**Background**

A household appliance maker wants a robot vacuum cleaner for homes with hard floors, rugs and pets. It will sell at a middle price, so the cost of each unit matters, but not at the expense of daily reliability. The maker has its own toolroom and assembly line and plans 50,000 a year. It wants subassemblies that can be tested before they are joined, and catalogue motors and sensors.

**Goals**

- Clean hard floors and short carpet unattended, and reach at least 10 mm beyond the body's side along walls.
- Give at least 3,000 Pa of sealed suction at the source.
- Run 50 minutes on a charge, at a mean draw of 55 W from a 14.4 V battery.
- Travel at 0.25 m/s or more, and cross door strips 7 mm high.
- Hold at least 0.5 litre of dirt, weighing up to 0.35 kg.
- Notice furniture at a push of 6 N or less and tell left from right. Stop at stairs and when lifted.
- Let the user empty it, and clean every part that gathers hair, without tools. A screwdriver is acceptable for changing the battery.

**Constraints**

- Pass under furniture 90 mm above the floor. The body must fit a 370 mm circle, soft sweeping parts excepted. Mass is at most 3 kg, empty.
- Survive a 200 N foot on the middle of the top.
- Use the maker's existing dock: 19 V, 0.8 A, two contacts 82 mm apart in its floor plate, and a 38 kHz infrared beacon. A 5.5 by 2.1 mm barrel plug must also charge it.
- Work in dry rooms, one full run a day for three years.
- Meet IEC 60335-2-2.

# The design

**What fits under ninety millimetres**

Height decides the layout. A laser turret adds about 15 mm to a body that already needs some 80, so it would break the 90 mm limit. Instead I navigate by wheel counts and a gyroscope, which the main board must carry, and accept that position drifts between contacts with the room.

The battery comes next. Fifty minutes at 55 W is 45.8 Wh, and four 18650 cells in series at 3,500 mAh hold 14.4 × 3.5 = 50.4 Wh. Cells of 2,600 mAh would stop after 41 minutes, and those of 3,200 hold 46.1 Wh, which leaves nothing for losses in the cells. Laid flat, four cells cover about 74 by 70 mm. The roller's motor and the hatch's hooks keep the bay's rear wall 30 mm ahead of the body's centre, so a flat pack would reach to about 100, and the caster's well starts at 91. Stacked two by two they take 70 by 37 mm of floor and 37 mm of height. The fan stands beside them and the main board lies above. With a 3 mm glass top the body is 81 mm high, and the start key stands 0.4 mm proud.

The bin slides out at the rear, just behind the roller. A bin lifted out from above would need a large opening in the top, which has to carry a foot. Two hollow pillars, 9 mm outside and 6.4 mm inside, prop the top beside the key. At 200 N they see 200 / (2 × 31 mm²) = 3.2 MPa.

**Keeping the tyres down**

Two driven wheels and a swivelling caster let the robot turn on the spot. Fixed wheels would be simpler, but they hang in the air whenever the underside lands on a sill, and they cannot report that the robot has been lifted. Each wheel therefore rides on an arm pivoted ahead of it, 55.5 mm long, which lets it drop 20 mm and rise 5. A tension spring pulls with about 9 N on a 34 mm lever, which is 5.5 N at the tyre, and the arm's own weight adds to that. A rubber buffer carries the rest. A microswitch reports the end of the drop.

On carpet I allow a rolling resistance of 0.3. With a full bin that is 30 N × 0.3 / 2 × 0.035 m = 0.16 N m a wheel, so I rate each drive at 0.2 N m with peaks of 0.6. The motor gives 5 W at 4,400 rpm, or 10.9 mN m. Three spur stages, 12:48, 13:50 and 12:42, make 53.8:1. At 73% efficiency that is 0.43 N m at 82 rpm, and a 70 mm tyre then runs at 0.30 m/s. Short peaks take 1.4 times the rated motor torque, under a current limit. Two stages would need about 12:88, and in the last stage's module of 0.8 that wheel is as large as the tyre.

At peak the last mesh carries 0.6 / 0.0168 = 36 N. On a 4 mm face this is about 37 MPa at the tooth root. Acetal yields at about 65 and moist nylon at about 45, less when warm, so I allow it for moments only, and the life test must include such peaks. Nylon and acetal gears alternate in this train. The output shaft runs in a 688 ball bearing near the wheel and a sintered bush outside.

**From the floor to the vents**

Suction alone leaves hair in carpet, so a roller with two TPE blades and two bristle strips beats it loose. The mouth is 150 mm wide. Two side brushes, 82 mm in radius, bring dirt in front of it and reach 13 mm past the body's side. Each needs about 0.04 N m, and a 1.5 W gearmotor at 150 rpm gives 0.095 before losses.

A roller fixed to the chassis would dig in or miss as the floor changes. Mine hangs in a head that pivots 40 mm ahead of it and floats 4.9 mm, and felt skids set its height. Its motor gives 10.4 mN m at 11,000 rpm. Through 8.6:1, at 73%, that is 65 mN m at about 1,280 rpm, against the 50 I allow for. The idler and the gear it drives are both acetal, so that mesh depends on its grease.

Silicone bellows join the floating head to the bin. Air passes a HEPA filter in the bin's lid and a flat duct to the fan, then leaves through a foam-lined duct and eleven slots on the left. The fan is brushless: three years of daily runs is 1,095 × 0.83 = 910 hours at 30,000 rpm, which is hard on brushes. At 3,500 Pa the bin's front wall, some 200 by 57 mm, carries about 40 N, so four ribs of the lid drop behind it as props.

**Noticing the room**

The front half of the rim is a bumper with 4 mm of travel. Its two springs push with 2.2 N at rest and 4.6 N fully in, and a switch on each side tells left from right. Seven infrared pairs and two dock receivers look through a dark band, and a wall sensor has its own window on the right. Three cliff sensors face the floor, one at the nose and one outside each wheel, 35 mm ahead of its axle. None looks behind, so the firmware must let the robot reverse only as far as it has just come forward, or to leave the dock.

Two nickel-plated brass pads, 82 mm apart, meet the dock, and a barrel socket sits low on the right. The pack feeds the board through an 8 A fuse.

**Tools and the line**

At 50,000 a year moulds pay for themselves. The shells and covers are ABS with 2.2 mm skins, and the gear cases ABS with 1.6 mm walls. Most walls have at least half a degree of draft. Side openings in the chassis, shell and bumper cost slides. The bin is smoked polycarbonate, so its contents show. Tyres and roller blades are moulded onto their carriers. Seals are cut from foam sheet, and the caster's stem and axle are headed from wire.

Wheel arms, brush drives, roller head, caster, fan, bin and board are built and tested apart. The wheel covers and brush drives enter the chassis from below. The arms drop in from above and their housings cap them, then come the roller head, fan, ducts and board. Eight screws from below hold the top shell, and the bumper follows. Leads run over the modules to keyed plugs, with slack at the wheel and roller pivots. Plugs that could do harm in each other's place differ in series or number of ways.

For cleaning, the bin slides out, two thumb latches free the roller's guard, the side brushes pull off and the caster pulls out of its bore. Its axle, held only by an O-ring, then comes out by a fingernail behind its head and frees the roller. The pack unplugs behind a hatch with two screws.

**Against the brief**

- Height: met, 81.4 mm of 90. Circle: met, 332 mm of 370, over the bumper's rib.
- Mass: 2.7 kg by estimate, to be weighed.
- Floors and carpet: to be tested, both for pick-up and for how much of a room it covers unattended.
- Wall reach: met, 97 + 82 − 166 = 13 mm against 10.
- Suction: met by the fan's rating, 3,500 Pa against 3,000. Suction at the mouth is to be tested.
- Run time: to be tested. With every motor at its rating, 5 A, it is 42 minutes. At the mean draw a new pack holds 50.4 Wh against the 45.8 needed. That spares 4.6 Wh, or 9%, for losses and ageing together, so an aged pack can still fall short, and the timed run must show how much is left for ageing.
- Speed: met, 0.30 m/s against 0.25.
- Door strips: to be tested. The caster's housing clears 7 mm by 1 mm. With a full bin a driven tyre needs 15 N × 0.035 × 0.6 = 0.32 N m to climb, but also a grip of 0.75, which only the lugs can give. The roller head's skids can rise only about 5 mm above the floor, so a 7 mm strip also lifts the body by almost 2 mm as they pass. If it sticks, the tyres need deeper lugs or the head 2 mm more float.
- Dirt: missed. The bin's room is about 0.6 litre (144 cm² × 31 mm below the filter, and some 0.15 litre behind it), but its inlet starts only 9 mm above the bin's own floor, so dirt may block the flap before the bin is full. Lying level, 144 cm² × 9 mm = 0.13 litre reaches it, so an open chute must carry dirt up and to the rear, within the 0.1 litre to spare. Under the filter it can rise only 18 mm if the air is to keep the inlet's 13, and level dirt reaches that at 144 cm² × 18 mm = 0.26 litre, so the air must heap the rest at the rear. The chute's shape has to be found by trial. With 0.35 kg aboard, the centre of mass moves from an estimated 17 mm ahead of the axle to 3 mm, so the robot can rock back. A small roller under the bin catches it.
- Bumper: to be tested. The springs leave 1.4 N for friction and switches.
- Stairs and lifting: sensors fitted, stopping distance to be tested.
- Foot: to be tested. At 100 N a wheel, the nylon shaft sees 100 × 9 / 50 = 18 MPa at its bearing.
- Cleaning: missed at the driven wheels, else to be tested. Bin, roller, side brushes and caster come out by hand. No finger fits the 0.6 mm beside the caster's roller, so its axle pulls out by hand too; the grip of the O-ring is to be tested. The driven wheels stay on their arms, so hair there must be picked out in place. No finger fits the 1 mm between a driven tyre and its arm; whether tweezers will do there is for the buyer to say. If not, the hubs need a catch that opens by hand in place of their screws, and about 9 mm more room inboard to slide off their shafts.
- Battery change: met, with a screwdriver.
- Dock and plug: contact spacing (2 × 41 = 82 mm), receivers (38 kHz) and socket (5.5 by 2.1 mm) met; docking to be tested.
- Three years' life and IEC 60335-2-2: to be tested. The pack is likely to fade first, since 1,095 full cycles are more than such cells usually last, and the brushed motors come next; their makers must show 910 hours at these loads. I therefore list the pack as a spare part; how many changes are acceptable is a question for the buyer.
- Catalogue motors and sensors: drawn as bought units, but suppliers' types have still to be matched to them.
- Cost: not costed; parts and moulds must be priced at 50,000 a year.

**Next**

The model that follows has no chute yet. Its release waits for all four steps, the buyer's word on spare packs included.

1. Time a full run.
2. Add the chute and fill the bin to 0.5 litre with the fan running.
3. Put both questions to the buyer.
4. Run the other tests left open above, choose the suppliers' types and price the robot.

design.py (build123d, millimetres) builds the pieces and their assembly, and ends with product, the parts list, where each made piece names the folder of its shop programs. Its other words: bodies: what moves as one, the first standing still; joins: how the copies of a body hold; joints: a tree, each at 0 in the pose drawn; flexible: thin and springy; stops: copies that meet at the end of a range; couples: gears, screws, belts and cables; rolls: how it runs on the floor; springs: their two ends; cables: drawn only; order: each copy with the way it comes from, and how far; show: about six seconds of the product at work; along: threaded on before the wire is fixed; bends: pressed aside as the other moves; limbs: a latch, tab or flap that bends as part of its piece; yearly: how many are made in a year; spec: the ratings, loads, sizes and flows of such a product; drives: what moves each axis; tools: tool points with their payload. Part 1 of 4:

FILE: design.py
"""Round robot vacuum cleaner: two sprung drive wheels, two side brushes, a floating roller head and a rear bin."""
import math
from functools import cache

from build123d import *


# x is the wheel axle (+x is the robot's left) and the nose points to -y. Heights are from the floor as it runs.
DROP = 20  # lifted, the wheels hang this much lower, and the body stands this much higher
SIDES = (1, -1)
DRAFT, LEAST_DRAFT, FULL_DRAFT = 0.6, 0.5, 1.2
WALL, SEAM, CHAMFER = 2.2, 0.25, 0.35
PILOT, CLEAR, SINK, BOSS = 1.8, 2.5, 4.7, 4.6  # for the 2.2 thread-forming screws
BIG_PILOT, BIG_CLEAR, BIG_SINK, BIG_BOSS = 2.3, 3.2, 7.2, 6.2  # for the 2.9 thread-forming screws
PC_PILOT, SWITCH_PILOT = 2.5, 1.5  # for 2.9 in polycarbonate, and for 1.9

# Body
BODY_R, BELLY_R, NOSE_R, FLANK_X, WAIST_Y = 164.5, 148, 152, 141.5, 12
BELLY, CHINE, LEDGE, DECK, TOP = 10, 22, 25, 27, 78
CEILING = TOP - WALL
LEDGE_R, CROWN_R = 159, 157
RAMP_Y, RAMP_SLOPE = -90, 0.2
POSTS_FRONT, POSTS_REAR, POST_TOP = [(67, -120.5), (120.8, -76.2)], [(149.5, 18), (119, 94.5)], 62
CROSS_RIBS = (-13, -84.7)
PANEL_D, PANEL_T, KEY_AT, KEY_D = 300, 3, (0, 12), 20
PILLARS, PILLAR_D = [(17, -14), (-19, -14)], 9  # they carry a foot on the top, beside the key
KEY_TRAVEL, KEY_BOARD_Z, KEY_SCREWS = 0.5, 67, [(-18, 12), (18, 12)]
VENTS_Y, VENTS_Z = range(52, 93, 4), (53, 69)
ROCKER_AT = (146, 58, 40)
JACK_AT, JACK_D, JACK_L, JACK_PAD = (-139, -58, 17), 7, 9.5, 10.4
SCORE, NOSE_LINES, WAIST_LINE = (0.7, 0.3), (26.5, -150, -130), 4  # lines on the underside: width and depth, and their places
NOSE_RIBS, SCALLOP_R, SCALLOP_D = range(-10, 11, 5), 156, 12

# Bumper
BUMPER_TRAVEL, BUMPER_END, BUMPER_IN, BUMPER_FOOT, RIB_R = 4, 6, 160.8, 24.7, 166.2
BAND_Z, BAND_SEAT_R, BAND_T, BAND_END, WINDOW_Y = (37.5, 63), 162.7, 1.9, -42.3, (-40, -6)
STRIP_IN, STRIP_Z, STRIP_SCREW_R, STRIP_SCREWS, STRIP_PILOT_Z = 156.5, 22, 162, (11, 47.5, 86.5), 32.2
PEG_AT, PEG_D, BUMPER_ASIDE = (152, -4), 4, (2, 3)  # a knock from the side slides it so far aside and back
BUMPER_SPRING_AT, BUMPER_SPRING_R, BUMPER_SPRING_Z = 17, 143, 32.6
BUMP_SWITCH_AT, BUMP_SWITCH_R = 31.5, 155.3
EYES, DOCK_EYES, WALL_EYE = (-52, -38, -19, 0, 19, 38, 52), (-8, 8), -82  # bearings from the nose
EYE_R, WALL_EYE_R, EYE_Z, EYE_EAR, EYE_H = 153, 158, 55, 11.5, 10
CARRIER_SPAN = 59

# Underside
CLIFF_FRONT, CLIFF_SIDE, CLIFF_Z, CLIFF_SIZE, CLIFF_EAR = (0, -148.3), (147.5, -31), 21.3, (26, 8, 12), 17.5
PAD_AT, PAD_FRAME, PAD_SIZE, PAD_T, PAD_PROUD, PAD_SCREW = (41, -113.5), (27, 29), (21, 20), 0.4, 0.8, (18.5, 19.5)
CASTER_Y, CASTER_R, CASTER_WELL, CASTER_ROOF, CASTER_NECK = -116, 24.3, 25, 33, 43
CASTER_FUNNEL = (6, 5, 1)  # mouth, throat and depth
CASTER_TRAIL, CASTER_WHEEL_D, CASTER_WHEEL_W, CASTER_TURN = 7, 26, 22, 20
AXLE_D, AXLE_L, AXLE_END, AXLE_HEAD = 3, 32.5, 15, (6, 1.5)  # the caster's; a fingernail fits behind its head
AXLE_GROOVE, AXLE_RING, AXLE_SEAT = (2.6, 3.2, 4.4), (4.2, 1), (-14.6, -13)  # an O-ring, squeezed in its seat, holds the axle
HATCH = [(15, -22), (-75, -22), (-75, -67), (-64, -78), (15, -78)]
HATCH_SCREWS, HATCH_SEAT, HATCH_TONGUES = [(-8.5, -74), (-59.5, -74)], 17.5, (-50, -10)
PACK_BAY, PACK_ROOF, PACK_AT, PACK_SIZE = (-69, 9, -68, -29.5), 52, (-33, -48.7, 13.5), (70, 37)
PLUG_AT, PLUG_SIZE, PLUG_Z = (5.5, PACK_AT[1]), (5.3, 10.3), (30, 59)  # a finger's room before and behind it

# Side brushes
BRUSH_AT, DISH_R, DISH_FLAT, DISH_Z = (97, -93), 42, 20, 22
BRUSH_COVER = [(61, -87), (61, -131), (66, -133.5), (83, -124), (102, -108.8), (118, -91), (118, -83.5), (105, -70), (78, -70)]
BRUSH_COVER_SCREWS, BRUSH_SEAT = [(65.5, -90), (114, -87), (75.5, -123.5)], 25
BRUSH_MOTOR_AT, BRUSH_EARS, BRUSH_EAR_Z = (83, -99.5), [(90, -79), (106, -80), (92, -111.5)], 31
HUB_R, HUB_TOP, BRUSH_DROOP, BRUSH_ARM, BRUSH_R, BRUSH_TURN = 14.5, 21.3, 25, 34.5, 82, {1: 4, -1: 31}

# Drive wheels. Gears are (module, teeth, profile shift)
TYRE_D, TYRE_W, TYRE_LUGS, RIM_R, TRACK = 70, 18, 24, 30, 226
PIVOT_Y, PIVOT_Z, ARM_X, BUMP = -51.5, 36, 123, 5
PINION, FIRST_WHEEL, FIRST_PINION = (0.5, 12, 0.3), (0.5, 48, -0.3), (0.6, 13, 0.3)
SECOND_WHEEL, SECOND_PINION, AXLE_WHEEL = (0.6, 50, -0.3), (0.8, 12, 0.3), (0.8, 42, -0.3)
IDLER, SOCKET_WHEEL, BACKLASH = (0.6, 34, -0.3), (0.6, 28, 0.3), 0.1
CASE_FLOOR, CASE_RIM, CASE_TOP, CASE_WALL = 1.8, 10.9, 12.6, 1.6
ARM_EARS, LUG_Y = [(-8, 0), (42, -17.8), (42, 17.8), (66, -17.8), (66, 17.8)], 34
SLEEVE_D, TRUNNION_D, WHEEL_MOTOR_D, WHEEL_MOTOR_PITCH = 28, 8, 24.4, 17  # 370 motor face
WHEEL_SLOT = [(102, -36.5), (139.1, -36.5), (139.1, 23), (123.5, 23), (123.5, 41.5), (102, 41.5)]
WHEEL_COVER = [(80, -66), (131, -66), (138, -55), (138, -36.5), (102, -36.5), (102, -23), (80, -23)]
WHEEL_COVER_SCREWS, WHEEL_COVER_SEAT = [(92, -62.3), (87, -29)], 20
HOOD = [(102, -68), (126, -68), (139.4, -62), (139.4, 43), (102, 43)]
HOOD_FOOT, HOOD_EARS, HOOD_EAR_Z = 12.4, [(96, -13), (111, 49), (132, 49)], 20
HOOK_AT, DROP_SWITCH_AT = (135.2, 38, 68), (112, -40.9)
TRIP_PEG, BUFFER_AT, BUFFER_D, BUFFER_H, BUFFER_PAD = (-6, 31, 4), (129.5, -23.5), 8, 8, 1
SWITCH_SIZE, SWITCH_PITCH, SWITCH_HOLE, LEVER_TIP = (12.8, 6.5, 5.8), 6.5, 4, (18, 5.8)  # D2F size

# Roller head
# It is drawn hanging on its stop. A floor lifts its skids 1.5, and then bends the bristles 0.7 and the lip 0.5
ROLLER_Y, ROLLER_Z, ROLLER_R, CORE_R, ROLLER_X, CHEVRON = 23, 17.5, 19.5, 12, (-71.5, 76), 5
TROUGH_R, SEAT_R, FLANGE_R, STRIP_FOOT, STRIP_RAIL = 20.5, 9.8, 14, 4.4, 1.3
HEAD_PIVOT, HEAD_FLOAT, HEAD_ARM, HEAD_X, HEAD_FOOT = (-17, 26), 7, (58, 66), (-73, 89.5), 11
REST_Y, REST_Z = (64.6, 67.4), 22  # its two tails rest on ledges of the bin's bay
HEAD_SCREWS, CAP_SCREW, CAP_Z = (-2.5, 48.5), (68.8, -23.5), 28.2
HEAD_EARS, ROLLER_MOTOR_D, ROLLER_MOTOR_PITCH = [(-10, -6.5), (31, 24), (2, 44.6)], 27.7, 16  # 385 motor face
HEAD_DOWELS, DOWEL_D, MOTOR_PAD = [(-10.8, 19), (32.4, 36)], 2.6, 1.4
NOZZLE, NOZZLE_END = (80, 18), 51.5
GUARD, GUARD_MOUTH, GUARD_SOLE, GUARD_TOP = (-91.5, 91.5, -2, 64.5), (-72, 78.5, 5, 43), 2.5, 10.8
WIRE_X, WIRE_D, WIRE_Y, WIRE_Z, WIRE_BEND, WIRE_SLOPE = (-20, 24), 1, (2, 47), (10.4, 7.2, 1.7), 1.3, 15
LATCH_WINDOW, THUMB_Z, SKID_AT, SKID_T = (26.5, 47.5, 48.25, 62.5), (11.4, 13.7), (85, 37), 4
LIP_SLOT, LIP_TIP, GUARD_LINE, MOUTH_BEVEL = (43.9, 44.9, 7), (40.5, -2.3), 51, (0.8, 1.7)
LATCH_X, HOOK_X, GUIDE_X, BARB = (43, 47.2), (49, 61), (62.5, 70), 0.8
TONGUE_Z, TONGUE, GUARD_TILT = (13.15, 15), 1.45, 6  # the guard is hooked in by its tongues, tail down, and swung shut

# Fan and bin
FAN_AT, FAN_R, FAN_TOP, FAN_EAR_R, FAN_EARS, FAN_POST = (46, -50), 29, 51.1, 34, (90, 210, 330), 30
DUCT_X, DUCT_Z, SEAL_Y, DUCT_SCREWS = (24, 68), (52.5, 65.5, 67.3), 69.9, [(4, -34), (4, -64)]
SPOUT, SPOUT_BORE, DUCT_WALL, LEAD_CLIPS = 15, 12, 1.8, (25, -15)
EXHAUST = [(70.5, -19.8), (97.5, -19.8), (97.5, 46.5), (175, 46.5), (175, 99), (131, 99), (107, 66.5), (90, 66.5), (70.5, 44)]
EXHAUST_Z, EXHAUST_RAMP, EXHAUST_R, EXHAUST_SCREWS = (50.6, 70, 71.8), -2, 161.5, [(83, -24), (111.5, 82.5)]
BAY_Y, BAY_X, BAY_WIDE, BAY_EAR, RAIL_Z = 71, 100.3, 102.6, 114, 24
INLET_SEAL_Y = 70
BIN_BOTTOM, BIN_RIM, BIN_TOP, BIN_WALL, BIN_SCREWS, BIN_POST, FLAP_T = 9, 70, 72, 2, [(40, 150), (-40, 150)], 62, 0.1
LID_HINGE, LID_PIN, LID_NECK, LID_STOP_Y = (116, 68), 4, (77.5, 10.3), 120.1
LID_SEAT, LID_SEAL_T, LID_PIN_X, BIN_LEDGE_X = 65.6, 2, 101.5, 99.4
LID_LATCH, LID_BARB, LID_LATCH_OPEN = (10, 69.85, 71.45, 50), (5.5, 70.6, 54.5, 58), 6  # half width, faces and foot; half width, tip and heights; degrees
LID_PROPS, PROP_T, PROP_Y, PROP_Z = (-55, -15, 20, 72), 1.4, (73.9, 75.9), (64, 61)  # places and thickness; the ends of their lead-in
GATE_AT, GATE_RING = (0, 95), 3
FILTER_BOX, FILTER_Z, FILTER_SIZE, FILTER_SEAL = (-77, 77, 82.5, 112.5), 42.5, (148, 24, 10), (1.9, 4)
CATCH_TRAVEL, CATCH_FOOT, CATCH_HOOK, CATCH_PLAY, CATCH_SLOT_PLAY, CATCH_SPRING_Y = 4, 54, (145, 150), 0.05, 0.1, 147
TAIL_AT, TAIL_D, TAIL_PLATE, TAIL_SEAT, TAIL_ROOF = (145, 14.7), 14, (-20, 20, 134.4, 155.6), 13, 24.3
TAIL_RECESS = [(-26, 132), (26, 132), (33, 165), (-33, 165)]

# Main board. Sockets: reference, ways, x, y, turn
BOARD = [(-45, -126), (45, -126), (72, -103), (72, -78), (-4, -78), (-4, -32), (-72, -32), (-72, -103)]
BOARD_Z, BOARD_T, BOARD_SCREWS = 60, 1.6, [(-56, -45), (-16, -45), (-57, -94), (57, -94), (0, -104)]
# Plugs that would do harm in each other's place differ in series or ways
SOCKETS = {"battery": ("J1", 7, -9, PLUG_AT[1], 90), "power switch": ("J2", 3, -18, -37, 0), "pads": ("J3", 3, 1.5, -121, 0), "jack": ("J4", 3, -67, -50, 90),
           "left wheel": ("J5", 8, 58, -83, 0), "right wheel": ("J6", 8, -67, -68, 90), "left brush": ("J7", 2, 67, -97, 90), "right brush": ("J8", 2, -67, -97, 90),
           "roller": ("J9", 2, -46, -37, 0), "fan": ("J10", 4, 16, -83, 0), "cliff": ("J11", 6, 15, -121, 0), "left eyes": ("J12", 10, 35, -121, 0),
           "right eyes": ("J13", 10, -34, -121, 0), "key": ("J14", 4, -30, -37, 0), "wall eye": ("J15", 5, -67, -86, 90)}
POWER_SOCKETS = ("J1", "J3", "J4", "J9", "J10")
SERIES = {"PH": (2, 1.95, -2.8, 1.7, 6, 8), "XH": (2.5, 2.45, -3.4, 2.35, 7, 9.8)}  # JST: pitch, end, front, back, height, height with its plug
CORE_D, POWER_D, PACK_D, LEAD_D = 1, 1.3, 1.6, 1.6


# Worked-out sizes
def sin(a):
    return math.sin(math.radians(a))


def cos(a):
    return math.cos(math.radians(a))


def tan(a):
    return math.tan(math.radians(a))


def asin(v):
    return math.degrees(math.asin(v))


def centres(a, b):
    return a[0] * (a[1] + b[1]) / 2


def step(point, length, angle):
    return point[0] + length * cos(angle), point[1] + length * sin(angle)


def bearing(r, angle):
    """The point r from the centre, so many degrees to the left of the nose."""
    return r * sin(angle), -r * cos(angle)


def pairs(points):
    return [(s * x, y) for s in SIDES for x, y in points]


def ramp(y):
    return BELLY + RAMP_SLOPE * (RAMP_Y - y)


FIRST_AT = centres(PINION, FIRST_WHEEL)
SECOND_AT = FIRST_AT + centres(FIRST_PINION, SECOND_WHEEL)
ARM_L = SECOND_AT + centres(SECOND_PINION, AXLE_WHEEL)
ARM_DOWN = asin((PIVOT_Z - TYRE_D / 2 + DROP) / ARM_L)
ARM_UP = asin((TYRE_D / 2 + BUMP - PIVOT_Z) / ARM_L)
ARM_RIDE = ARM_DOWN - asin((PIVOT_Z - TYRE_D / 2) / ARM_L)
EAR_R = 2.6
HOOD_ROOF = PIVOT_Z + ARM_EARS[-1][0] * sin(ARM_UP) + ARM_EARS[-1][1] * cos(ARM_UP) + EAR_R
BUFFER_Z = HOOD_ROOF - BUFFER_PAD
STOP_PEG_R = PIVOT_Z - FIRST_AT * sin(ARM_DOWN) - DECK
WHEEL_MID = TRACK / 2 - ARM_X
TRAIN_WAYS = (80, 62, 4)  # from the roller to the idler, on to the cluster, on to the motor
IDLER_AT = step((0, 0), centres(IDLER, SOCKET_WHEEL), TRAIN_WAYS[0])
CLUSTER_AT = step(IDLER_AT, centres(IDLER, FIRST_PINION), TRAIN_WAYS[1])
ROLLER_MOTOR_AT = step(CLUSTER_AT, FIRST_AT, TRAIN_WAYS[2])
LID_REACH = (LID_STOP_Y - LID_HINGE[0], BIN_TOP - LID_HINGE[1])
LID_OPEN = 180 - math.degrees(math.atan2(LID_REACH[1], LID_REACH[0])) - asin(1 / math.hypot(*LID_REACH))
RAMP_ANGLE = math.degrees(math.atan(RAMP_SLOPE))
WALL_EYE_AT = bearing(WALL_EYE_R - EYE_EAR, WALL_EYE)
SPOUT_AT = (FAN_AT[0] + FAN_R - SPOUT / 2, FAN_TOP - SPOUT / 2)
FAN_POSTS = [step(FAN_AT, FAN_EAR_R, a) for a in FAN_EARS]
STRIP_HOLES = [bearing(STRIP_SCREW_R, s * a) for s in SIDES for a in STRIP_SCREWS]
CLIFFS = [Pos(*CLIFF_FRONT), *(Pos(s * CLIFF_SIDE[0], CLIFF_SIDE[1]) * Rot(0, 0, 90) for s in SIDES)]
BUMP_SWITCHES = [Rot(0, 0, s * BUMP_SWITCH_AT) * Pos(s * LEVER_TIP[0], -BUMP_SWITCH_R) * Rot(0, 0, 180) for s in SIDES]
CLIFF_TOP = CLIFF_Z + CLIFF_SIZE[2] + 2
SWITCH_HOLES = [(s * SWITCH_PITCH / 2, -SWITCH_HOLE) for s in SIDES]


def spot(place, *point):
    return tuple((place * Pos(*point)).position)


# Outlines
def poly(points, r=0):
    """A polygon, its corners rounded by r."""
    if not r:
        return Face(Wire.make_polygon(points))
    edges, ends = [], []
    for a, b, c in zip(points[-1:] + points[:-1], points, points[1:] + points[:1]):
        a, b, c = Vector(*a), Vector(*b), Vector(*c)
        u, v = (a - b).normalized(), (c - b).normalized()
        half = u.get_angle(v) / 2
        reach = r / tan(half)
        ends.append((b + u * reach, b + (u + v).normalized() * (r / sin(half) - r), b + v * reach))
    for (a, mid, b), (c, _, _) in zip(ends, ends[1:] + ends[:1]):
        edges += [Edge.make_three_point_arc(a, mid, b), *([Edge.make_line(b, c)] if (b - c).length > 1e-6 else [])]
    return Face(Wire(edges))


def grown(points, by):
    """The corners of an anticlockwise polygon whose sides have moved outward."""
    moved = []
    for a, b, c in zip(points[-1:] + points[:-1], points, points[1:] + points[:1]):
        u, v = ((Vector(*q) - Vector(*p)).normalized().cross(Vector(0, 0, 1)) for p, q in ((a, b), (b, c)))
        moved.append(tuple(Vector(*b) + (u + v) * (by / (1 + u.dot(v))))[:2])
    return moved


def rect(x0, x1, y0, y1, r=0):
    return poly([(x0, y0), (x1, y0), (x1, y1), (x0, y1)], r)


def pane(x, y, w, h, r=0):
    return rect(x - w / 2, x + w / 2, y - h / 2, y + h / 2, r)


def disc(x, y, d):
    return Face(Wire.make_circle(d / 2, Plane((x, y, 0))))


def hull(circles, by=0):
    """The outline of a belt round circles (x, y, r)."""
    outer = [max(circles, key=lambda c: c[0] * cos(a) + c[1] * sin(a) + c[2]) for a in range(360)]
    chain = [(c[0], c[1], c[2] + by) for c, before in zip(outer, outer[-1:] + outer) if c != before]
    ways = [math.degrees(math.atan2(b[1] - a[1], b[0] - a[0]) - math.acos((a[2] - b[2]) / math.dist(a[:2], b[:2]))) for a, b in zip(chain, chain[1:] + chain[:1])]
    edges = []
    for c, after, start, end in zip(chain, chain[1:] + chain[:1], ways[-1:] + ways, ways):
        edges.append(Edge.make_three_point_arc(*(step(c, c[2], a) for a in (start, start + (end - start) % 360 / 2, end))))
        edges.append(Edge.make_line(step(c, c[2], end), step(after, after[2], end)))
    return Face(Wire(edges))


def common(a, b):
    return (a & b).faces()[0]


def flats(d, across_flats):
    return common(disc(0, 0, d), pane(0, 0, 2 * d, across_flats))


def teeth(module, count, shift):
    """A spur gear of 20 degrees, with a tooth on +x."""
    pitch = module * count / 2
    base, root, tip = pitch * cos(20), pitch - module * (1.25 - shift), pitch + module * (1 + shift)
    involute = lambda r: math.degrees(math.sqrt((r / base) ** 2 - 1) - math.acos(base / r))
    half = lambda r: math.degrees((module * (math.pi / 2 + 2 * shift * tan(20)) - BACKLASH / 2) / 2 / pitch) + involute(pitch) - involute(max(r, base))
    edges = []
    for k in range(count):
        at = lambda r, side, more=0: step((0, 0), r, (k + more) * 360 / count + side * half(r))
        flank = (root, (max(root, base) + 2 * tip) / 3 - module / 3, tip)
        edges += [Edge.make_three_point_arc(*(at(r, -1) for r in flank)), Edge.make_line(at(tip, -1), at(tip, 1)),
                  Edge.make_three_point_arc(*(at(r, 1) for r in flank[::-1])), Edge.make_line(at(root, 1), at(root, -1, 1))]
    return Face(Wire(edges))


# Features
def prism(outline, z0, z1, lean=DRAFT):
    """An outline raised from z0 to z1, where it is smaller by the draft."""
    solid = Solid.extrude(outline.moved(Pos(0, 0, z0)), (0, 0, z1 - z0))
    sides = [f for f in solid.faces() if abs(f.normal_at().Z) < 0.5]
    return solid.draft(sides, Plane((0, 0, z0), z_dir=(0, 0, z1 - z0)), lean) if lean else solid


def slab(outline, z0, z1):
    return prism(outline, z0, z1, 0)


def box(x0, x1, y0, y1, z0, z1):
    return slab(rect(x0, x1, y0, y1), z0, z1)


def rib(x0, x1, y0, y1, z0, z1):
    return prism(rect(x0, x1, y0, y1), z0, z1)


def post(x, y, d, z0, z1, lean=DRAFT):
    return prism(disc(x, y, d), z0, z1, lean)


def pin(x, y, d, z0, z1):
    return slab(disc(x, y, d), z0, z1)


def pilot(x, y, d, mouth, end):
    """A cored hole for a thread-forming screw."""
    return post(x, y, d + 0.06, mouth, end)


def across(outline, x0, x1, lean=0):
    """An outline in y and z, drawn along x."""
    return prism(outline, x0, x1, lean).moved(Plane.YZ.location)


def along(outline, y0, y1, lean=0):
    """An outline in x and z, drawn along y."""
    return prism(outline, -y0, -y1, lean).moved(Plane.XZ.location)


def turned(profile, start=0, end=360):
    """A profile of (r, z) turned about z, between two bearings from the nose."""
    face = profile if isinstance(profile, Face) else poly(profile)
    return Solid.revolve(face.moved(Plane.XZ.location), end - start, Axis.Z).moved(Rot(0, 0, start - 90))


def lead_in(x, y, d, z, out):
    """The chamfer of a bore whose mouth looks up (out = 1) or down."""
    return turned([(0, out), (d / 2 + CHAMFER, out), (d / 2 + CHAMFER, 0), (d / 2 - 0.2, -out * (CHAMFER + 0.2)), (0, -out * (CHAMFER + 0.2))]).moved(Pos(x, y, z))


def nose(x, y, d, z, out):
    """The chamfer of a spigot that points up (out = 1) or down."""
    return turned([(d / 2 - CHAMFER - 0.2, out * 0.2), (d / 2 + 0.3, out * 0.2), (d / 2 + 0.3, -out * (CHAMFER + 0.3))]).moved(Pos(x, y, z))


def lean_in(r, z0, z1):
    return r - abs(z1 - z0) * tan(LEAST_DRAFT)


def handed(solid, side):
    return solid if side > 0 else solid.mirror(Plane.YZ)


def both(*solids):
    return [handed(solid, s) for solid in solids for s in SIDES]


def placed(places, *solids):
    return [solid.moved(place) for place in places for solid in solids]


def join(*solids):
    add(list(solids))


def cut(*solids):
    add(list(solids), mode=Mode.SUBTRACT)


def keep(solid):
    add(solid, mode=Mode.INTERSECT)


# The body's skin, t inside its outer face
def bay_plan(half, by=0, front=BAY_Y):
    """The bin's bay, with a seat for each of the bin's ears."""
    seat = lambda x: 204 - 0.79 * x
    left = [(half, front), (half, seat(half)), (BAY_EAR, seat(BAY_EAR)), (BAY_EAR, 200)]
    return poly(grown(left + [(-x, y) for x, y in left[::-1]], by))


def dish(t):
    shift = t / 4
    slope = (DISH_R - DISH_FLAT) / (DISH_Z - BELLY)
    return turned([(0, t), (DISH_R + shift + BELLY * slope, t), (DISH_FLAT + shift, DISH_Z + t), (0, DISH_Z + t)]).moved(Pos(*BRUSH_AT))


@cache
def tub(t):
    top = DECK + bool(t)
    with BuildPart() as skin:
        join(turned([(0, BELLY + t), (BELLY_R - t / 3, BELLY + t), (BODY_R - 0.1 - t, CHINE + t / 2), (BODY_R - t, top), (0, top)], 45, 315))
        keep(prism(rect(-200, 200, WAIST_Y + t, 200), top, 0))
        join(prism(common(disc(0, 0, 2 * (NOSE_R - t)), rect(t - FLANK_X, FLANK_X - t, -200, WAIST_Y + 5)), top, BELLY + t))
        cut(across(poly([(-60, ramp(-60) + t), (-170, ramp(-170) + t), (-170, 0), (-60, 0)]), -200, 200))
        cut(*both(dish(t)))
    return skin.part


@cache
def skin():
    return tub(0) - tub(WALL)


def cover_plan(points, by):
    return poly(grown(points, by), 3 + by)


def brush_motor_plan(by=0):
    return hull([(*BRUSH_AT, 11), (*BRUSH_MOTOR_AT, 13), *((x, y, 2.8) for x, y in BRUSH_EARS)], by)


def recess(points, seat, by=0):
    """The room of a flush cover, up to the seat of its screw bosses."""
    return prism(cover_plan(points, by), BELLY - 1, seat + by * 0.9)


def pack_bay(by=0):
    x0, x1, y0, y1 = PACK_BAY
    return prism(rect(x0 - by, x1 + by, y0 - by, y1 + by, 2 + by), HATCH_SEAT - 1 + by, PACK_ROOF + by)


def caster_well(by=0):
    return post(0, CASTER_Y, 2 * (CASTER_WELL + by + 0.2), BELLY - 1, CASTER_ROOF + by)


def caster_funnel():
    """At the top of the stem's bore: it closes the grip ring when the caster is pulled."""
    mouth, throat, depth = CASTER_FUNNEL
    return turned([(0, 1), (mouth / 2, 1), (mouth / 2, 0), (throat / 2, -depth), (0, -depth)]).moved(Pos(0, CASTER_Y, CASTER_NECK))


def post_bores():
    return [post(x, y, BIG_SINK, BELLY - 1, POST_TOP - 2, LEAST_DRAFT) for x, y in pairs(POSTS_FRONT + POSTS_REAR)]


def inlet_plan(by):
    return pane(0, HEAD_PIVOT[1], NOZZLE[0] + 2 * by, NOZZLE[1] + 2 * by, NOZZLE[1] / 2 + by)


def outlet_plan(by):
    return rect(DUCT_X[0] - by, DUCT_X[1] + by, DUCT_Z[0] - by, DUCT_Z[2] + by)


# The inlet's seal lies on a step round the bellows' flange, which leans like the bin's front so that it is squeezed evenly
INLET_SEAT = Pos(0, INLET_SEAL_Y, HEAD_PIVOT[1]) * Rot(LEAST_DRAFT, 0, 0) * Pos(0, 0, -HEAD_PIVOT[1])


def bay_windows(more=0):
    """The bin's inlet and outlet, each with a sunk seat for its seal."""
    rear = BAY_Y + 1 + more
    inlet, outlet = (along(hole, BAY_Y - 3.5, rear) + along(seat, SEAL_Y, rear) for hole, seat in ((inlet_plan(1.5), inlet_plan(2.6)), (outlet_plan(0.2), outlet_plan(4.3))))
    return [inlet + (along(inlet_plan(5.7), SEAL_Y, rear) - box(-BAY_X, BAY_X, -WALL, 0, 0, TOP).moved(INLET_SEAT)), outlet]


def jack_hole(more=0):
    return across(disc(*JACK_AT[1:], JACK_D), JACK_AT[0] - 5 - more, JACK_AT[0] + 3.5)


def rocker_hole(more=0):
    """The 8.6 x 13.6 panel cut-out of a KCD11 rocker switch."""
    return across(pane(*ROCKER_AT[1:], 8.6, 13.6), ROCKER_AT[0] - 3, ROCKER_AT[0] + 1 + more)


def cliff_holes():
    return placed(CLIFFS, prism(pane(0, 0, CLIFF_SIZE[0] + 0.3, CLIFF_SIZE[1] + 0.3, 1.5), CLIFF_Z - 1, DECK + 8, -LEAST_DRAFT))


def bumper_way(x, y, d):
    """All that a round part of the bumper sweeps."""
    aside, back = BUMPER_ASIDE
    return hull([(x + u, y + v, d / 2) for u, v in ((0, 0), (aside, back), (0, BUMPER_TRAVEL + 0.3), (-aside, back))])


def head_rest():
    foot, wall, top = GUARD[3] + 2.5, BAY_Y - 2, HEAD_PIVOT[1] - 2
    return across(poly([(foot, BELLY), (wall, BELLY), (wall, top), (REST_Y[0], top), (REST_Y[0], REST_Z), (foot - 0.1, REST_Z)]), *HEAD_ARM)


def latch_notch():
    """Room in the bay's wall for the latch of the bin's lid."""
    half, _, _, foot = LID_LATCH
    return prism(rect(-half - 2.5, half + 2.5, BAY_Y - 5, BAY_Y + 1), foot - 2, TOP, -DRAFT)


def scallops(by=0):
    """Room in the nose for the heads of the strips' front screws."""
    return [post(*bearing(SCALLOP_R, s * a), SCALLOP_D + 2 * by, BELLY, DECK + 0.5 * (by == 0), LEAST_DRAFT) for s in SIDES for a in STRIP_SCREWS[:2]]


def scores():
    """Fine lines in the underside, beside the caster and between each wheel and the roller."""
    (width, deep), (x, front, rear) = SCORE, NOSE_LINES
    return both(across(poly([(front, 0), (rear, 0), (rear, ramp(rear) + deep), (front, ramp(front) + deep)]), x - width / 2, x + width / 2),
                box(GUARD[1], WHEEL_SLOT[0][0] + 1, WAIST_LINE - width / 2, WAIST_LINE + width / 2, 0, BELLY + deep))


def tongue_slots():
    return [prism(pane(x, HATCH[0][1], 11, 8), 21, BELLY + WALL) for x in HATCH_TONGUES]


@cache
def make_chassis():
    floor = BELLY + WALL
    cliff_w, cliff_d, cliff_h = CLIFF_SIZE
    cliff_ears = [spot(place, CLIFF_EAR, 0)[:2] for place in CLIFFS]
    pad_posts = pairs([(PAD_AT[0], PAD_AT[1] + PAD_SCREW[0])])
    spring_seats = [Rot(0, 0, s * BUMPER_SPRING_AT) * Pos(0, -BUMPER_SPRING_R) for s in SIDES]
    rocker_x, rocker_y, rocker_z = ROCKER_AT
    with BuildPart() as inside:  # all that stands on the floor
        join(prism(bay_plan(BAY_WIDE, 2.5, BAY_Y - 0.6), BELLY, CEILING - 0.2, LEAST_DRAFT))
        keep(post(0, 0, 2 * (BODY_R - WALL - 0.4), BELLY - 1, TOP))
        join(*both(recess(BRUSH_COVER, BRUSH_SEAT, WALL)), recess(HATCH, HATCH_SEAT, WALL), pack_bay(2), caster_well(2))
        join(*both(rib(77.8, 97, -68.2, -58.5, BELLY, WHEEL_COVER_SEAT + 2), rib(77.8, 91.5, -33.5, -20.8, BELLY, WHEEL_COVER_SEAT + 2)))
        join(*(post(x, y, BIG_SINK + 3.6, BELLY, POST_TOP, LEAST_DRAFT) for x, y in pairs(POSTS_FRONT + POSTS_REAR)))
        join(*(post(x, y, BIG_BOSS, BELLY, HOOD_EAR_Z) for x, y in pairs(HOOD_EARS)), *(post(x, y, BOSS, BELLY, PAD_SCREW[1]) for x, y in pad_posts),
             *(post(x, y, BIG_BOSS, BELLY, FAN_POST) for x, y in FAN_POSTS), *(post(x, y, BOSS, BOARD_Z, BELLY, -LEAST_DRAFT) for x, y in BOARD_SCREWS),
             *(post(x, y, BOSS, z, CLIFF_Z + cliff_h) for (x, y), z in zip(cliff_ears, (CHINE, LEDGE, LEDGE))), post(0, CASTER_Y, 9.4, CASTER_ROOF, CASTER_NECK))
        join(*both(rib(HEAD_ARM[1] + 0.1, HEAD_ARM[1] + 3.3, CAP_SCREW[1], -12.5, BELLY, CAP_Z), post(*CAP_SCREW, BOSS + 0.2, BELLY, CAP_Z), head_rest()))
        join(*placed(spring_seats, prism(poly([(-4.9, -7), (-3.2, -7), (-3.2, 0), (3.2, 0), (3.2, -7), (4.9, -7), (4.9, 2), (-4.9, 2)]), BUMPER_SPRING_Z + 3.4, BELLY, -0.5),
                     rib(-0.9, 0.9, -8, 1, BELLY, BUMPER_SPRING_Z - 3)))
        join(*both(rib(93.4, 95, -8, BAY_Y - 1, BELLY, 32), rib(11.2, 12.8, -93, CROSS_RIBS[1], BELLY, 30)), *(rib(-x, x, y - 0.8, y + 0.8, BELLY, z) for x, y, z in zip((94, 60), CROSS_RIBS, (19.5, 30))))
        join(rib(rocker_x - 2.2, rocker_x + 0.3, rocker_y - 8.5, rocker_y + 8.5, BELLY, rocker_z + 10))
        join(*(post(x, y, PILLAR_D, CEILING - 0.2, BELLY, -LEAST_DRAFT) for x, y in PILLARS), post(*EXHAUST_SCREWS[1], BOSS, EXHAUST_Z[1], BELLY, -LEAST_DRAFT))
        cut(*(post(x, y, PILLAR_D - 2.6, CEILING, floor, LEAST_DRAFT) for x, y in PILLARS))
        keep(tub(WALL / 2) + box(-200, 200, -200, 200, DECK - 1, TOP))
    with BuildPart() as chassis:
        join(tub(0), slab(common(disc(0, 0, 2 * LEDGE_R), rect(-200, 200, -200, WAIST_Y + 1)), LEDGE, DECK))
        cut(tub(WALL))
        join(inside.part, *(turned([(BODY_R - WALL, DECK - 1), (BODY_R - 1.2, DECK - 1), (BODY_R - 1.2, DECK + 2), (BODY_R - WALL, DECK + 2)], a, a + 36) for a in (97, 227)))
        join(*placed(CLIFFS, prism(pane(0, 0, cliff_w + 3, cliff_d + 3, 2.5), DECK, CLIFF_Z + 0.2)))
        # the scallops' backs, ribs behind the front cliff sensor, and a flat round the charging socket
        join(*(back & tub(WALL / 2) for back in scallops(1.8)), *(prism(pane(x, CLIFF_FRONT[1] + cliff_d / 2 + 1.5, 1.4, 2.2), CLIFF_Z + 0.5, CLIFF_Z - 3) for x in NOSE_RIBS),
             prism(rect(-FLANK_X - 0.3, JACK_AT[0] + 1.2, JACK_AT[1] - JACK_PAD / 2, JACK_AT[1] + JACK_PAD / 2, 0.6), STRIP_Z - 0.4, JACK_AT[2] - JACK_PAD / 2))
        cut(*scallops(), *scores())
        # bosses on the roofs, and the outer saddles of the wheel arms
        join(*(post(x, y, BOSS, BRUSH_SEAT, BRUSH_SEAT + 6.8) for x, y in pairs(BRUSH_COVER_SCREWS)),
             *(post(x, y, BOSS, WHEEL_COVER_SEAT, WHEEL_COVER_SEAT + 6.5) for x, y in pairs(WHEEL_COVER_SCREWS)),
             *(post(x, y, BOSS, HATCH_SEAT, HATCH_SEAT + 7) for x, y in HATCH_SCREWS), *(post(x, y, BOSS, PACK_ROOF, DUCT_Z[1]) for x, y in DUCT_SCREWS),
             post(*EXHAUST_SCREWS[0], BOSS, EXHAUST_Z[1], WHEEL_COVER_SEAT + 1, -LEAST_DRAFT),
             *(post(x, y, 4.6, FAN_POST, FAN_POST + 7) for x, y in FAN_POSTS), *both(rib(139.5, 141.4, PIVOT_Y - 3.9, PIVOT_Y + 3.9, DECK - 1, PIVOT_Z - 2.5)))
        # bin bay, with a rail on each side
        cut(prism(bay_plan(BAY_X), RAIL_Z, BELLY - 1, -LEAST_DRAFT), prism(bay_plan(BAY_WIDE), RAIL_Z, TOP, -LEAST_DRAFT))
        cut(*bay_windows(), latch_notch())
        # recesses and openings of the underside
        cut(*both(recess(BRUSH_COVER, BRUSH_SEAT), recess(WHEEL_COVER, WHEEL_COVER_SEAT)), recess(HATCH, HATCH_SEAT), caster_well())
        cut(pack_bay(), *tongue_slots(), *both(slab(brush_motor_plan(0.8), BRUSH_SEAT - 1, BRUSH_SEAT + 3)), *post_bores())
        cut(*both(slab(poly(WHEEL_SLOT), BELLY - 1, floor), box(102, 138, -41, -36, BELLY - 1, floor)))
        cut(slab(rect(GUARD[0] - 0.8, GUARD[1] + 0.8, GUARD[2] - TONGUE - 0.5, GUARD[3] + 2.5, 2.5), BELLY - 1, floor + 0.1))
        cut(*(prism(pane(x, y, PAD_FRAME[0] + 0.3, PAD_FRAME[1] + 0.3, 5), BELLY, CHINE, -LEAST_DRAFT) for x, y in pairs([PAD_AT])),
            *cliff_holes(), jack_hole(), rocker_hole())
        join(*(rib(PACK_AT[0] + PACK_SIZE[0] / 2 + 0.2, PACK_BAY[1] + 1, y - 0.8, y + 0.8, PACK_ROOF + 0.5, PACK_ROOF - 7) for y in (PACK_AT[1] - 9, PACK_AT[1] + 9)))
        # V-shaped slots that centre the bumper by its pegs, and room for its bosses
        cut(*(slab(bumper_way(x, y, d), LEDGE - 1, DECK + 1) for points, d in ((pairs([PEG_AT]), PEG_D + 0.04), (STRIP_HOLES, 6)) for x, y in points))
        # seats of the pivots and of the battery's plug
        cut(*both(across(disc(PIVOT_Y, PIVOT_Z, TRUNNION_D + 0.3), 139, 142),
                  across(hull([(*HEAD_PIVOT, 2.15), (HEAD_PIVOT[0], CAP_Z + 3, 2.3)]), HEAD_ARM[1], HEAD_ARM[1] + 4)),
            post(0, CASTER_Y, 5.15, CASTER_ROOF - 1, CASTER_NECK + 1, -LEAST_DRAFT), turned([(0, -1), (3.2, -1), (3.2, 0), (2.4, 1.6), (0, 1.6)]).moved(Pos(0, CASTER_Y, CASTER_ROOF)),
            caster_funnel(), slab(pane(*PLUG_AT, PLUG_SIZE[0] + 0.3, PLUG_SIZE[1] + 0.3), PACK_ROOF - 0.5, PACK_ROOF + 3))
        # screw holes
        blind = [(pad_posts, PAD_SCREW[1], 6.6), (BOARD_SCREWS[2:], BOARD_Z, 16), (BOARD_SCREWS[:2], BOARD_Z, 6.8), (cliff_ears, CLIFF_Z + cliff_h, 6.6), (pairs([CAP_SCREW]), CAP_Z, 9),
                 (DUCT_SCREWS, DUCT_Z[1], 9), (EXHAUST_SCREWS, EXHAUST_Z[1], 8), (pairs(BRUSH_COVER_SCREWS), BRUSH_SEAT + 7, 8), (pairs(WHEEL_COVER_SCREWS), WHEEL_COVER_SEAT + 7, 8), (HATCH_SCREWS, HATCH_SEAT + 7, 8)]
        cut(*(pilot(x, y, PILOT, z, z - depth) for points, z, depth in blind for x, y in points),
            *(pilot(x, y, BIG_PILOT, HOOD_EAR_Z, floor - 0.5) for x, y in pairs(HOOD_EARS)), *(pilot(x, y, PILOT, FAN_POST + 7, FAN_POST - 7) for x, y in FAN_POSTS),
            *(pin(x, y, BIG_CLEAR, POST_TOP - 3, POST_TOP) for x, y in pairs(POSTS_FRONT + POSTS_REAR)))
    return chassis.part


def flush_cover(points, seat, screws):
    """A plate of the skin that fills a recess, with a sunk boss for each screw."""
    with BuildPart() as cover:
        join(skin() & prism(cover_plan(points, -SEAM), BELLY - 1, seat), *(post(x, y, 6.9, BELLY - 1, seat) & tub(WALL / 2) for x, y in screws))
        cut(*(post(x, y, SINK - 0.1, seat - 1.6, BELLY - 1, -FULL_DRAFT) for x, y in screws))
        cut(*(pin(x, y, CLEAR, seat - 2, seat) for x, y in screws))
    return cover.part


def make_brush_cover(side):
    with BuildPart() as cover:
        join(flush_cover(BRUSH_COVER, BRUSH_SEAT, BRUSH_COVER_SCREWS), *(post(x, y, BOSS, BRUSH_EAR_Z, BELLY, -FULL_DRAFT) & (tub(WALL / 2) + box(0, 200, -200, 0, DECK, TOP)) for x, y in BRUSH_EARS))
        cut(pin(*BRUSH_AT, 7, BELLY, DECK), post(*POSTS_FRONT[0], BIG_SINK + 0.2, BELLY, DECK), *(pilot(x, y, PILOT, BRUSH_EAR_Z, DISH_Z + 1.6) for x, y in BRUSH_EARS))
    return handed(cover.part, side)


def make_wheel_cover(side):
    with BuildPart() as cover:
        join(flush_cover(WHEEL_COVER, WHEEL_COVER_SEAT, WHEEL_COVER_SCREWS))
        # the inner saddle of the arm's pivot
        join(rib(99.6, 102.2, PIVOT_Y - 13, PIVOT_Y + 13, BELLY, DECK) & tub(WALL / 2))
        cut(across(disc(PIVOT_Y, PIVOT_Z, SLEEVE_D + 0.3), 98, 104), prism(pane(101, PIVOT_Y, 6, 3), JACK_AT[2] - 1.5, DECK, -DRAFT))
        if side < 0:  # two ribs take the push of the charging plug
            x, y, z = -JACK_AT[0] - JACK_L, *JACK_AT[1:]
            join(*(rib(x - 4, x + 0.03, y + s * 2.8 - 0.8, y + s * 2.8 + 0.8, BELLY, z + 1.5) & tub(WALL / 2) for s in SIDES))
    return handed(cover.part, side)


def make_battery_hatch():
    rear, floor = HATCH[0][1], BELLY + WALL
    with BuildPart() as hatch:
        join(flush_cover(HATCH, HATCH_SEAT, HATCH_SCREWS))
        # two tongues hook over the floor, and ribs carry the pack
        join(*(across(poly([(rear - 3, floor - 1), (rear - 0.35, floor - 1), (rear - 0.35, floor + 0.2), (rear + 2.5, floor + 0.2), (rear + 2.5, floor + 1.7), (rear - 3, floor + 1.7)]), x - 5, x + 5) for x in HATCH_TONGUES))
        join(*(rib(x - 0.7, x + 0.7, PACK_BAY[2] + 3, PACK_BAY[3] - 3, floor - 1, PACK_AT[2]) for x in (-55, -33, -11)))
    return hatch.part


def crown(t):
    """The top shell's outside, t inside its face."""
    with BuildPart() as shell:
        rear, front = lean_in(BODY_R - t, DECK, TOP), CROWN_R - t
        join(turned([(0, DECK - t), (BODY_R - t, DECK - t), (rear, TOP - 2 - t / 2), (rear - 0.6, TOP - 0.6 - t * 0.8), (rear - 2, TOP - t), (0, TOP - t)], 45, 315))
        keep(prism(rect(-200, 200, WAIST_Y + t, 200), DECK - t, TOP + 1, LEAST_DRAFT))
        join(turned([(0, BIN_TOP + 0.6 - t), (front, BIN_TOP + 0.6 - t), (front - 0.1, TOP - 1 - t / 2), (front - 1, TOP - t), (0, TOP - t)]))
    return shell.part


def shell_notches():
    return [prism(rect(-BAY_EAR - 0.9, BAY_EAR + 0.9, 100, 200), DECK - 1, BIN_TOP + 0.4), prism(rect(-CROWN_R - 0.6, CROWN_R + 0.6, WAIST_Y - 0.6, 20), DECK - 1, CEILING)]


def shell_side_holes():
    _, y, z = ROCKER_AT
    return [across(rect(y - 7.5, y + 7.5, DECK - 1, z + 10), 144, 170), *(across(rect(v - 1.2, v + 1.2, *VENTS_Z, 1.2), math.sqrt(161 ** 2 - v * v) - 1, 170) for v in VENTS_Y)]


def make_top_shell():
    hook, low = CATCH_HOOK[1] + CATCH_PLAY, BIN_RIM + 0.25
    with BuildPart() as shell:
        join(crown(0))
        cut(crown(WALL))
        join(turned([(PANEL_D / 2 + 1, TOP), (PANEL_D / 2 + 5, TOP), (PANEL_D / 2 + 2.2, TOP + PANEL_T), (PANEL_D / 2 + 1.1, TOP + PANEL_T)]))
        cut(*shell_notches(), *shell_side_holes())
        cut(*(turned([(150, DECK - 1), (BODY_R - 1.05, DECK - 1), (BODY_R - 1.1, DECK + 2.2), (150, DECK + 2.2)], a, a + 38) for a in (96, 226)))
        # bosses, the bin's guide ribs and the rib that its catch hooks behind
        bosses = [(x, y, POST_TOP + 2) for x, y in pairs(POSTS_FRONT)] + [(x, y, POST_TOP) for x, y in pairs(POSTS_REAR)]
        small = [(x, y, KEY_BOARD_Z + BOARD_T) for x, y in KEY_SCREWS]
        join(*(post(x, y, BIG_BOSS + 0.2, CEILING + 1, z) for x, y, z in bosses), *(post(x, y, BOSS + 0.2, CEILING + 1, z) for x, y, z in small),
             *both(rib(59.3, 60.7, BAY_Y + 4, 148, CEILING + 1, BIN_TOP + 0.4)), rib(-12, 12, hook, hook + 2.4, CEILING + 1, BIN_TOP + 0.4))
        # two ribs hold the bin's nose down on its rails; their ramps lead it in
        ramps = across(poly([(BAY_Y, low), (97, low), (107, CEILING), (107, TOP), (BAY_Y, TOP)]), 90, 110)
        join(*both(rib(BAY_WIDE - 1.9, BAY_WIDE, BAY_Y + 1, 106.9, CEILING + 1, low) & ramps))
        cut(*(pilot(x, y, BIG_PILOT, z, CEILING + 0.4) for x, y, z in bosses), *(pilot(x, y, PILOT, z, min(z + 18, CEILING + 0.4)) for x, y, z in small), pin(*KEY_AT, KEY_D + 0.6, CEILING - 1, TOP))
    return shell.part


def make_top_panel():
    with BuildPart() as panel:
        with BuildSketch():
            Circle(PANEL_D / 2)
            with Locations(KEY_AT):
                Circle(KEY_D / 2 + 1, mode=Mode.SUBTRACT)
        extrude(amount=PANEL_T)
        chamfer(panel.edges().group_by(Axis.Z)[-1], 0.4)
    return panel.part


def make_start_key():
    """A translucent key that springs on its own web, over a tact switch."""
    r, web, top = KEY_D / 2, CEILING - KEY_BOARD_Z - BOARD_T, TOP + PANEL_T + 0.4 - KEY_BOARD_Z - BOARD_T
    with BuildPart() as key:
        with BuildSketch(Plane.XZ):
            Polygon((0, 5.2), (2, 5.2), (2.3, top - 2), (r - 1.8, top - 2), (r - 1.6, web - 1), (r + 2.2, web - 1), (r + 2.4, 0), (r + 4, 0), (r + 3.9, web), (r, web), (r - 0.1, top - 0.6), (r - 0.8, top), (0, top), align=None)
        revolve(axis=Axis.Z)
    return key.part


# Bumper
def band_ring(inner, outer, z0, z1):
    lean = lambda r, z: lean_in(r, BAND_Z[0], z)
    return turned([(lean(inner, z0), z0), (lean(outer, z0), z0), (lean(outer, z1), z1), (lean(inner, z1), z1)], -100, 100)


def band_plan(by):
    return poly(grown([(-200, -200), (200, -200), (200, WINDOW_Y[1]), (0, WINDOW_Y[1]), (0, BAND_END), (-200, BAND_END)], by))


def window_cutter(by):
    return across(rect(WINDOW_Y[0] - by, WINDOW_Y[1] + by, BAND_Z[0] - by, BAND_Z[1] + by, 1.5), -200, -100)


def apertures(angles):
    """Openings behind the band, each along the slide that forms it."""
    ring = turned([(BUMPER_IN - 1, 40), (170, 40), (170, 60), (BUMPER_IN - 1, 60)], -100, 100)
    holes = []
    for a in angles:
        x, y = bearing(BAND_SEAT_R, a)
        holes.append(ring & (along(pane(x, 50, 13 * cos(a), 12, 2), -200, 0) if abs(a) < 45 else across(pane(y, 50, 13 * abs(sin(a)), 12, 2), 0, math.copysign(200, a))))
    return holes

def make_bumper():
    low, out = DECK + 0.4, BAND_SEAT_R + BAND_T
    top = lean_in(out, BAND_Z[0], TOP)
    with BuildPart() as bumper:
        join(turned([(163, BUMPER_FOOT), (165.3, BUMPER_FOOT), (165.4, 30.5), (out, 31), (out, BAND_Z[0]), (top, TOP - 2), (top - 0.5, TOP - 0.6), (top - 1.8, TOP),
                     (BUMPER_IN + 0.45, TOP), (BUMPER_IN, low), (163, low)], -100, 100))
        join(turned([(164, 30.8), (RIB_R - 0.6, 30.8), (RIB_R, 31.6), (RIB_R - 0.1, 34), (out - 0.1, 36.8), (164, 36.8)], -100, 100) & box(-200, 200, -200, -14, 0, TOP))
        # tabs that ride on the chassis's ledge, bosses, and cheeks for the springs
        join(*both(*(turned(rect(r, 162, low, low + 2), a, b) for r, a, b in ((STRIP_IN, 14, 40), (STRIP_IN, 52, 62), (STRIP_IN - BUMPER_ASIDE[0], 89, 95)))))
        join(*(post(x, y, 5, BUMPER_FOOT, STRIP_PILOT_Z + 1.1) for x, y in STRIP_HOLES))
        join(*placed([Rot(0, 0, s * BUMPER_SPRING_AT) for s in SIDES], *both(rib(3.6, 5, -162, -STRIP_IN - 0.5, low + 1, BUMPER_SPRING_Z + 3))))
        keep(prism(rect(-200, 200, -200, BUMPER_END), BUMPER_FOOT - 1, TOP + 1))
        cut(band_ring(BAND_SEAT_R, 168, BAND_Z[0] - 0.1, BAND_Z[1] + 0.1) & slab(band_plan(0.1), 0, TOP), band_ring(BAND_SEAT_R, 168, 30, 70) & window_cutter(0.1))
        cut(*apertures((*EYES, *DOCK_EYES, WALL_EYE)), *(pilot(x, y, PILOT, BUMPER_FOOT, STRIP_PILOT_Z) for x, y in STRIP_HOLES))
    return bumper.part


def make_dark_band():
    with BuildPart() as band:
        join(band_ring(BAND_SEAT_R, BAND_SEAT_R + BAND_T, *BAND_Z))
        keep(prism(band_plan(0), BAND_Z[0] - 0.1, TOP))
    return band.part


def make_side_window():
    with BuildPart() as window:
        join(band_ring(BAND_SEAT_R, BAND_SEAT_R + BAND_T, 30, 70))
        keep(window_cutter(0))
    return window.part


def make_bumper_strip(side):
    aside = BUMPER_ASIDE[0]
    with BuildPart() as strip:
        join(turned([(STRIP_IN, STRIP_Z), (164.9, STRIP_Z), (165.6, STRIP_Z + 1.2), (165.6, BUMPER_FOOT), (STRIP_IN, BUMPER_FOOT)], -5, 100))
        join(slab(rect(PEG_AT[0] - 5, 160, -14, 12, 2), STRIP_Z, BUMPER_FOOT), post(*PEG_AT, PEG_D + 0.04, STRIP_Z + 1, DECK + 0.2))
        keep(box(SEAM / 2, 200, -200, BUMPER_END, 0, TOP))
        cut(*(slab(pane(x, y - BUMPER_TRAVEL / 2, w + 3.8 + 2 * aside, h + 3.8 + BUMPER_TRAVEL, 3.5), 0, TOP) for (x, y), (w, h) in ((CLIFF_FRONT, CLIFF_SIZE[:2]), (CLIFF_SIDE, CLIFF_SIZE[1::-1]))))
        cut(*(pin(x, y, SINK - 0.2, STRIP_Z, BUMPER_FOOT - 1.1) for x, y in STRIP_HOLES))
        cut(*(pin(x, y, CLEAR, STRIP_Z, BUMPER_FOOT) for x, y in STRIP_HOLES))
    return handed(strip.part, side)


def carrier_notches():
    """Open toward the floor: for the sensors, the springs and the front cliff sensor."""
    gaps = [(a, 6.6, EYE_Z + 0.5) for a in (*EYES, *DOCK_EYES)] + [(s * BUMPER_SPRING_AT, 6, BUMPER_SPRING_Z + 4) for s in SIDES] + [(0, 23, 38)]
    return [rib(-w, w, -NOSE_R - 3, -144, DECK, z).moved(Rot(0, 0, a)) for a, w, z in gaps]


def make_sensor_carrier():
    """Shades the infrared sensors from each other and carries the bump switches."""
    foot, top = DECK + 0.5, POST_TOP + 2
    eyes = [bearing(EYE_R - EYE_EAR, a) for a in (*EYES, *DOCK_EYES)]
    switches = [spot(place, *hole)[:2] for place in BUMP_SWITCHES for hole in SWITCH_HOLES]
    with BuildPart() as carrier:
        join(turned([(NOSE_R - 1.8, foot), (NOSE_R, foot), (NOSE_R - 0.4, top), (137.5, top), (137.5, POST_TOP), (NOSE_R - 2.2, POST_TOP)], -75, 75))
        keep(prism(poly([(0, 0), bearing(400, -CARRIER_SPAN), (0, -400), bearing(400, CARRIER_SPAN)]), DECK, TOP))
        join(*(pin(x, y, 10, POST_TOP, top) for x, y in pairs(POSTS_FRONT)), *(post(x, y, BOSS + 0.3, top, EYE_Z, FULL_DRAFT) for x, y in eyes))
        join(*(post(x, y, BOSS - 0.1, POST_TOP - 6, top, FULL_DRAFT) for x, y in switches))
        cut(*carrier_notches())
        cut(*(pin(x, y, BIG_CLEAR, POST_TOP, top) for x, y in pairs(POSTS_FRONT)), *(pilot(x, y, PILOT, EYE_Z, top) for x, y in eyes), *(pilot(x, y, SWITCH_PILOT, top, EYE_Z) for x, y in switches))
    return carrier.part


# Charging pads
def on_ramp(low, high):
    """All between two planes that lie so far above the ramp, about a pad's centre."""
    return across(poly([(y, ramp(PAD_AT[1] + y) + z) for y, z in ((-30, low), (30, low), (30, high), (-30, high))]), -30, 30)


def make_pad_frame():
    (w, h), (ear_y, ear_z) = PAD_FRAME, PAD_SCREW
    with BuildPart() as frame:
        join(prism(pane(0, 0, w, h, 5), CHINE, BELLY) & on_ramp(-PAD_PROUD, WALL))
        # an ear for the screw, and a lip that lies on the floor
        join(rib(-4, 4, h / 2 - 2.2, h / 2 - 0.1, ramp(PAD_AT[1] + h / 2) + 1, ear_z + 2), slab(rect(-3.9, 3.9, h / 2 - 2, ear_y + 3.2, 1), ear_z, ear_z + 2))
        join(box(-6, 6, -h / 2 - 2, -h / 2 + 2.5, 0, TOP) & on_ramp(WALL, WALL + 1.4))
        cut(slab(pane(0, 0, PAD_SIZE[1] + 0.5, PAD_SIZE[0], 1.5), 0, TOP) & on_ramp(-2, PAD_T - PAD_PROUD))
        cut(*both(box(PAD_SIZE[1] / 2 - 1.3, PAD_SIZE[1] / 2 + 0.25, -2.6, 2.6, 0, TOP)), pin(0, ear_y, CLEAR, ear_z, TOP))
    return frame.part


PAD_BEND, PAD_CORNER = 0.4, 1.5
# Each tab is skewed to stand upright, and has two barbs: (along the pad, height above its face)
PAD_TAB = [(u + RAMP_SLOPE * (z - 2 * PAD_T), z) for u, z in ((2.3, 0.8), (2.3, 3.1), (3.1, 3.1), (3.1, 3.5), (1.9, 6), (-1.9, 6), (-3.1, 3.5), (-3.1, 3.1), (-2.3, 3.1), (-2.3, 0.8))]


def make_charging_pad():
    length, width = PAD_SIZE
    edge, outer = width / 2 - PAD_BEND - PAD_T, PAD_BEND + PAD_T
    with BuildPart() as pad:
        with BuildSketch():
            RectangleRounded(length, 2 * edge, PAD_CORNER)
        extrude(amount=PAD_T)
        bend = common(disc(edge, outer, 2 * outer) - disc(edge, outer, 2 * PAD_BEND), rect(edge, width, -1, outer))
        join(across(bend, PAD_TAB[-1][0], PAD_TAB[0][0]), along(poly(PAD_TAB), width / 2 - PAD_T, width / 2))
        mirror(about=Plane.XZ)
    return pad.part


# Caster
def caster_dome(t):
    top, r = CHINE + t, CASTER_R - t
    return turned([(0, 8 + t), (12.5 - t / 3, 8 + t), (r - 0.1, 15.5 + t / 2), (r, top), (0, top)])


def caster_pocket(by):
    return prism(pane(0, -CASTER_TRAIL, CASTER_WHEEL_W + 1.3 + 2 * by, CASTER_WHEEL_D + 2 + 2 * by, 6 + by), 6, STEM_FOOT + by)


def caster_axle_hole(end=30):
    """A blind bore, the seat of the axle's O-ring and room for its head."""
    y, z, ring, (mouth, seat) = -CASTER_TRAIL, CASTER_WHEEL_D / 2, AXLE_RING[0] - 0.04, AXLE_SEAT
    return [*(across(disc(y, z, d), x0, x1) for d, x0, x1 in ((AXLE_D + 0.1, seat, AXLE_END + 0.1), (ring, mouth, seat), (AXLE_HEAD[0] + 0.3, -end, mouth))),
            lead_in(y, z, ring, mouth, -1).moved(Plane.YZ.location)]


def make_caster_swivel():
    with BuildPart() as swivel:
        join(caster_dome(0))
        cut(caster_dome(1.7))
        join(caster_pocket(1.7) & (caster_dome(0.8) + box(-30, 30, -30, 30, CHINE - 1, TOP)), post(0, 0, 9.4, CASTER_WHEEL_D + 2, CASTER_ROOF))
        join(rib(-24, 24, -CASTER_TRAIL - 4.6, 4.6 - CASTER_TRAIL, 6, CASTER_WHEEL_D / 2 + 4.6) & caster_dome(0.8))
        cut(caster_pocket(0), pin(0, 0, 4.94, CASTER_WHEEL_D, CASTER_ROOF))
        cut(*caster_axle_hole())
    return swivel.part


def barrel(d, width, end_d, bore):
    crown_line = Edge.make_three_point_arc((end_d / 2, -width / 2), (d / 2, 0), (end_d / 2, width / 2))
    return turned(Face(Wire([crown_line, *Wire.make_polygon([(end_d / 2, width / 2), (bore / 2, width / 2), (bore / 2, -width / 2), (end_d / 2, -width / 2)], close=False).edges()])))


def make_caster_wheel():
    half = CASTER_WHEEL_W / 2
    with BuildPart() as wheel:
        join(barrel(CASTER_WHEEL_D, CASTER_WHEEL_W, 20.4, 0))
        cut(*(turned([(3.4, s), (8.95, s), (9.1, s * half), (3.2, s * half)]) for s in SIDES), *(post(0, 0, 3.15, 0, s * half, -LEAST_DRAFT) for s in SIDES))
    return wheel.part


STEM_FOOT, STEM_D, STEM_HEAD, STEM_TOP, STEM_GROOVE = CASTER_WHEEL_D + 1.4, 5, (8, 1.5), CASTER_NECK + 3, (4, CASTER_NECK + 0.15, CASTER_NECK + 0.8)
GRIP_RING = (5.6, 0.5)  # outside and wire: it closes into the groove, so that the caster pulls out by hand
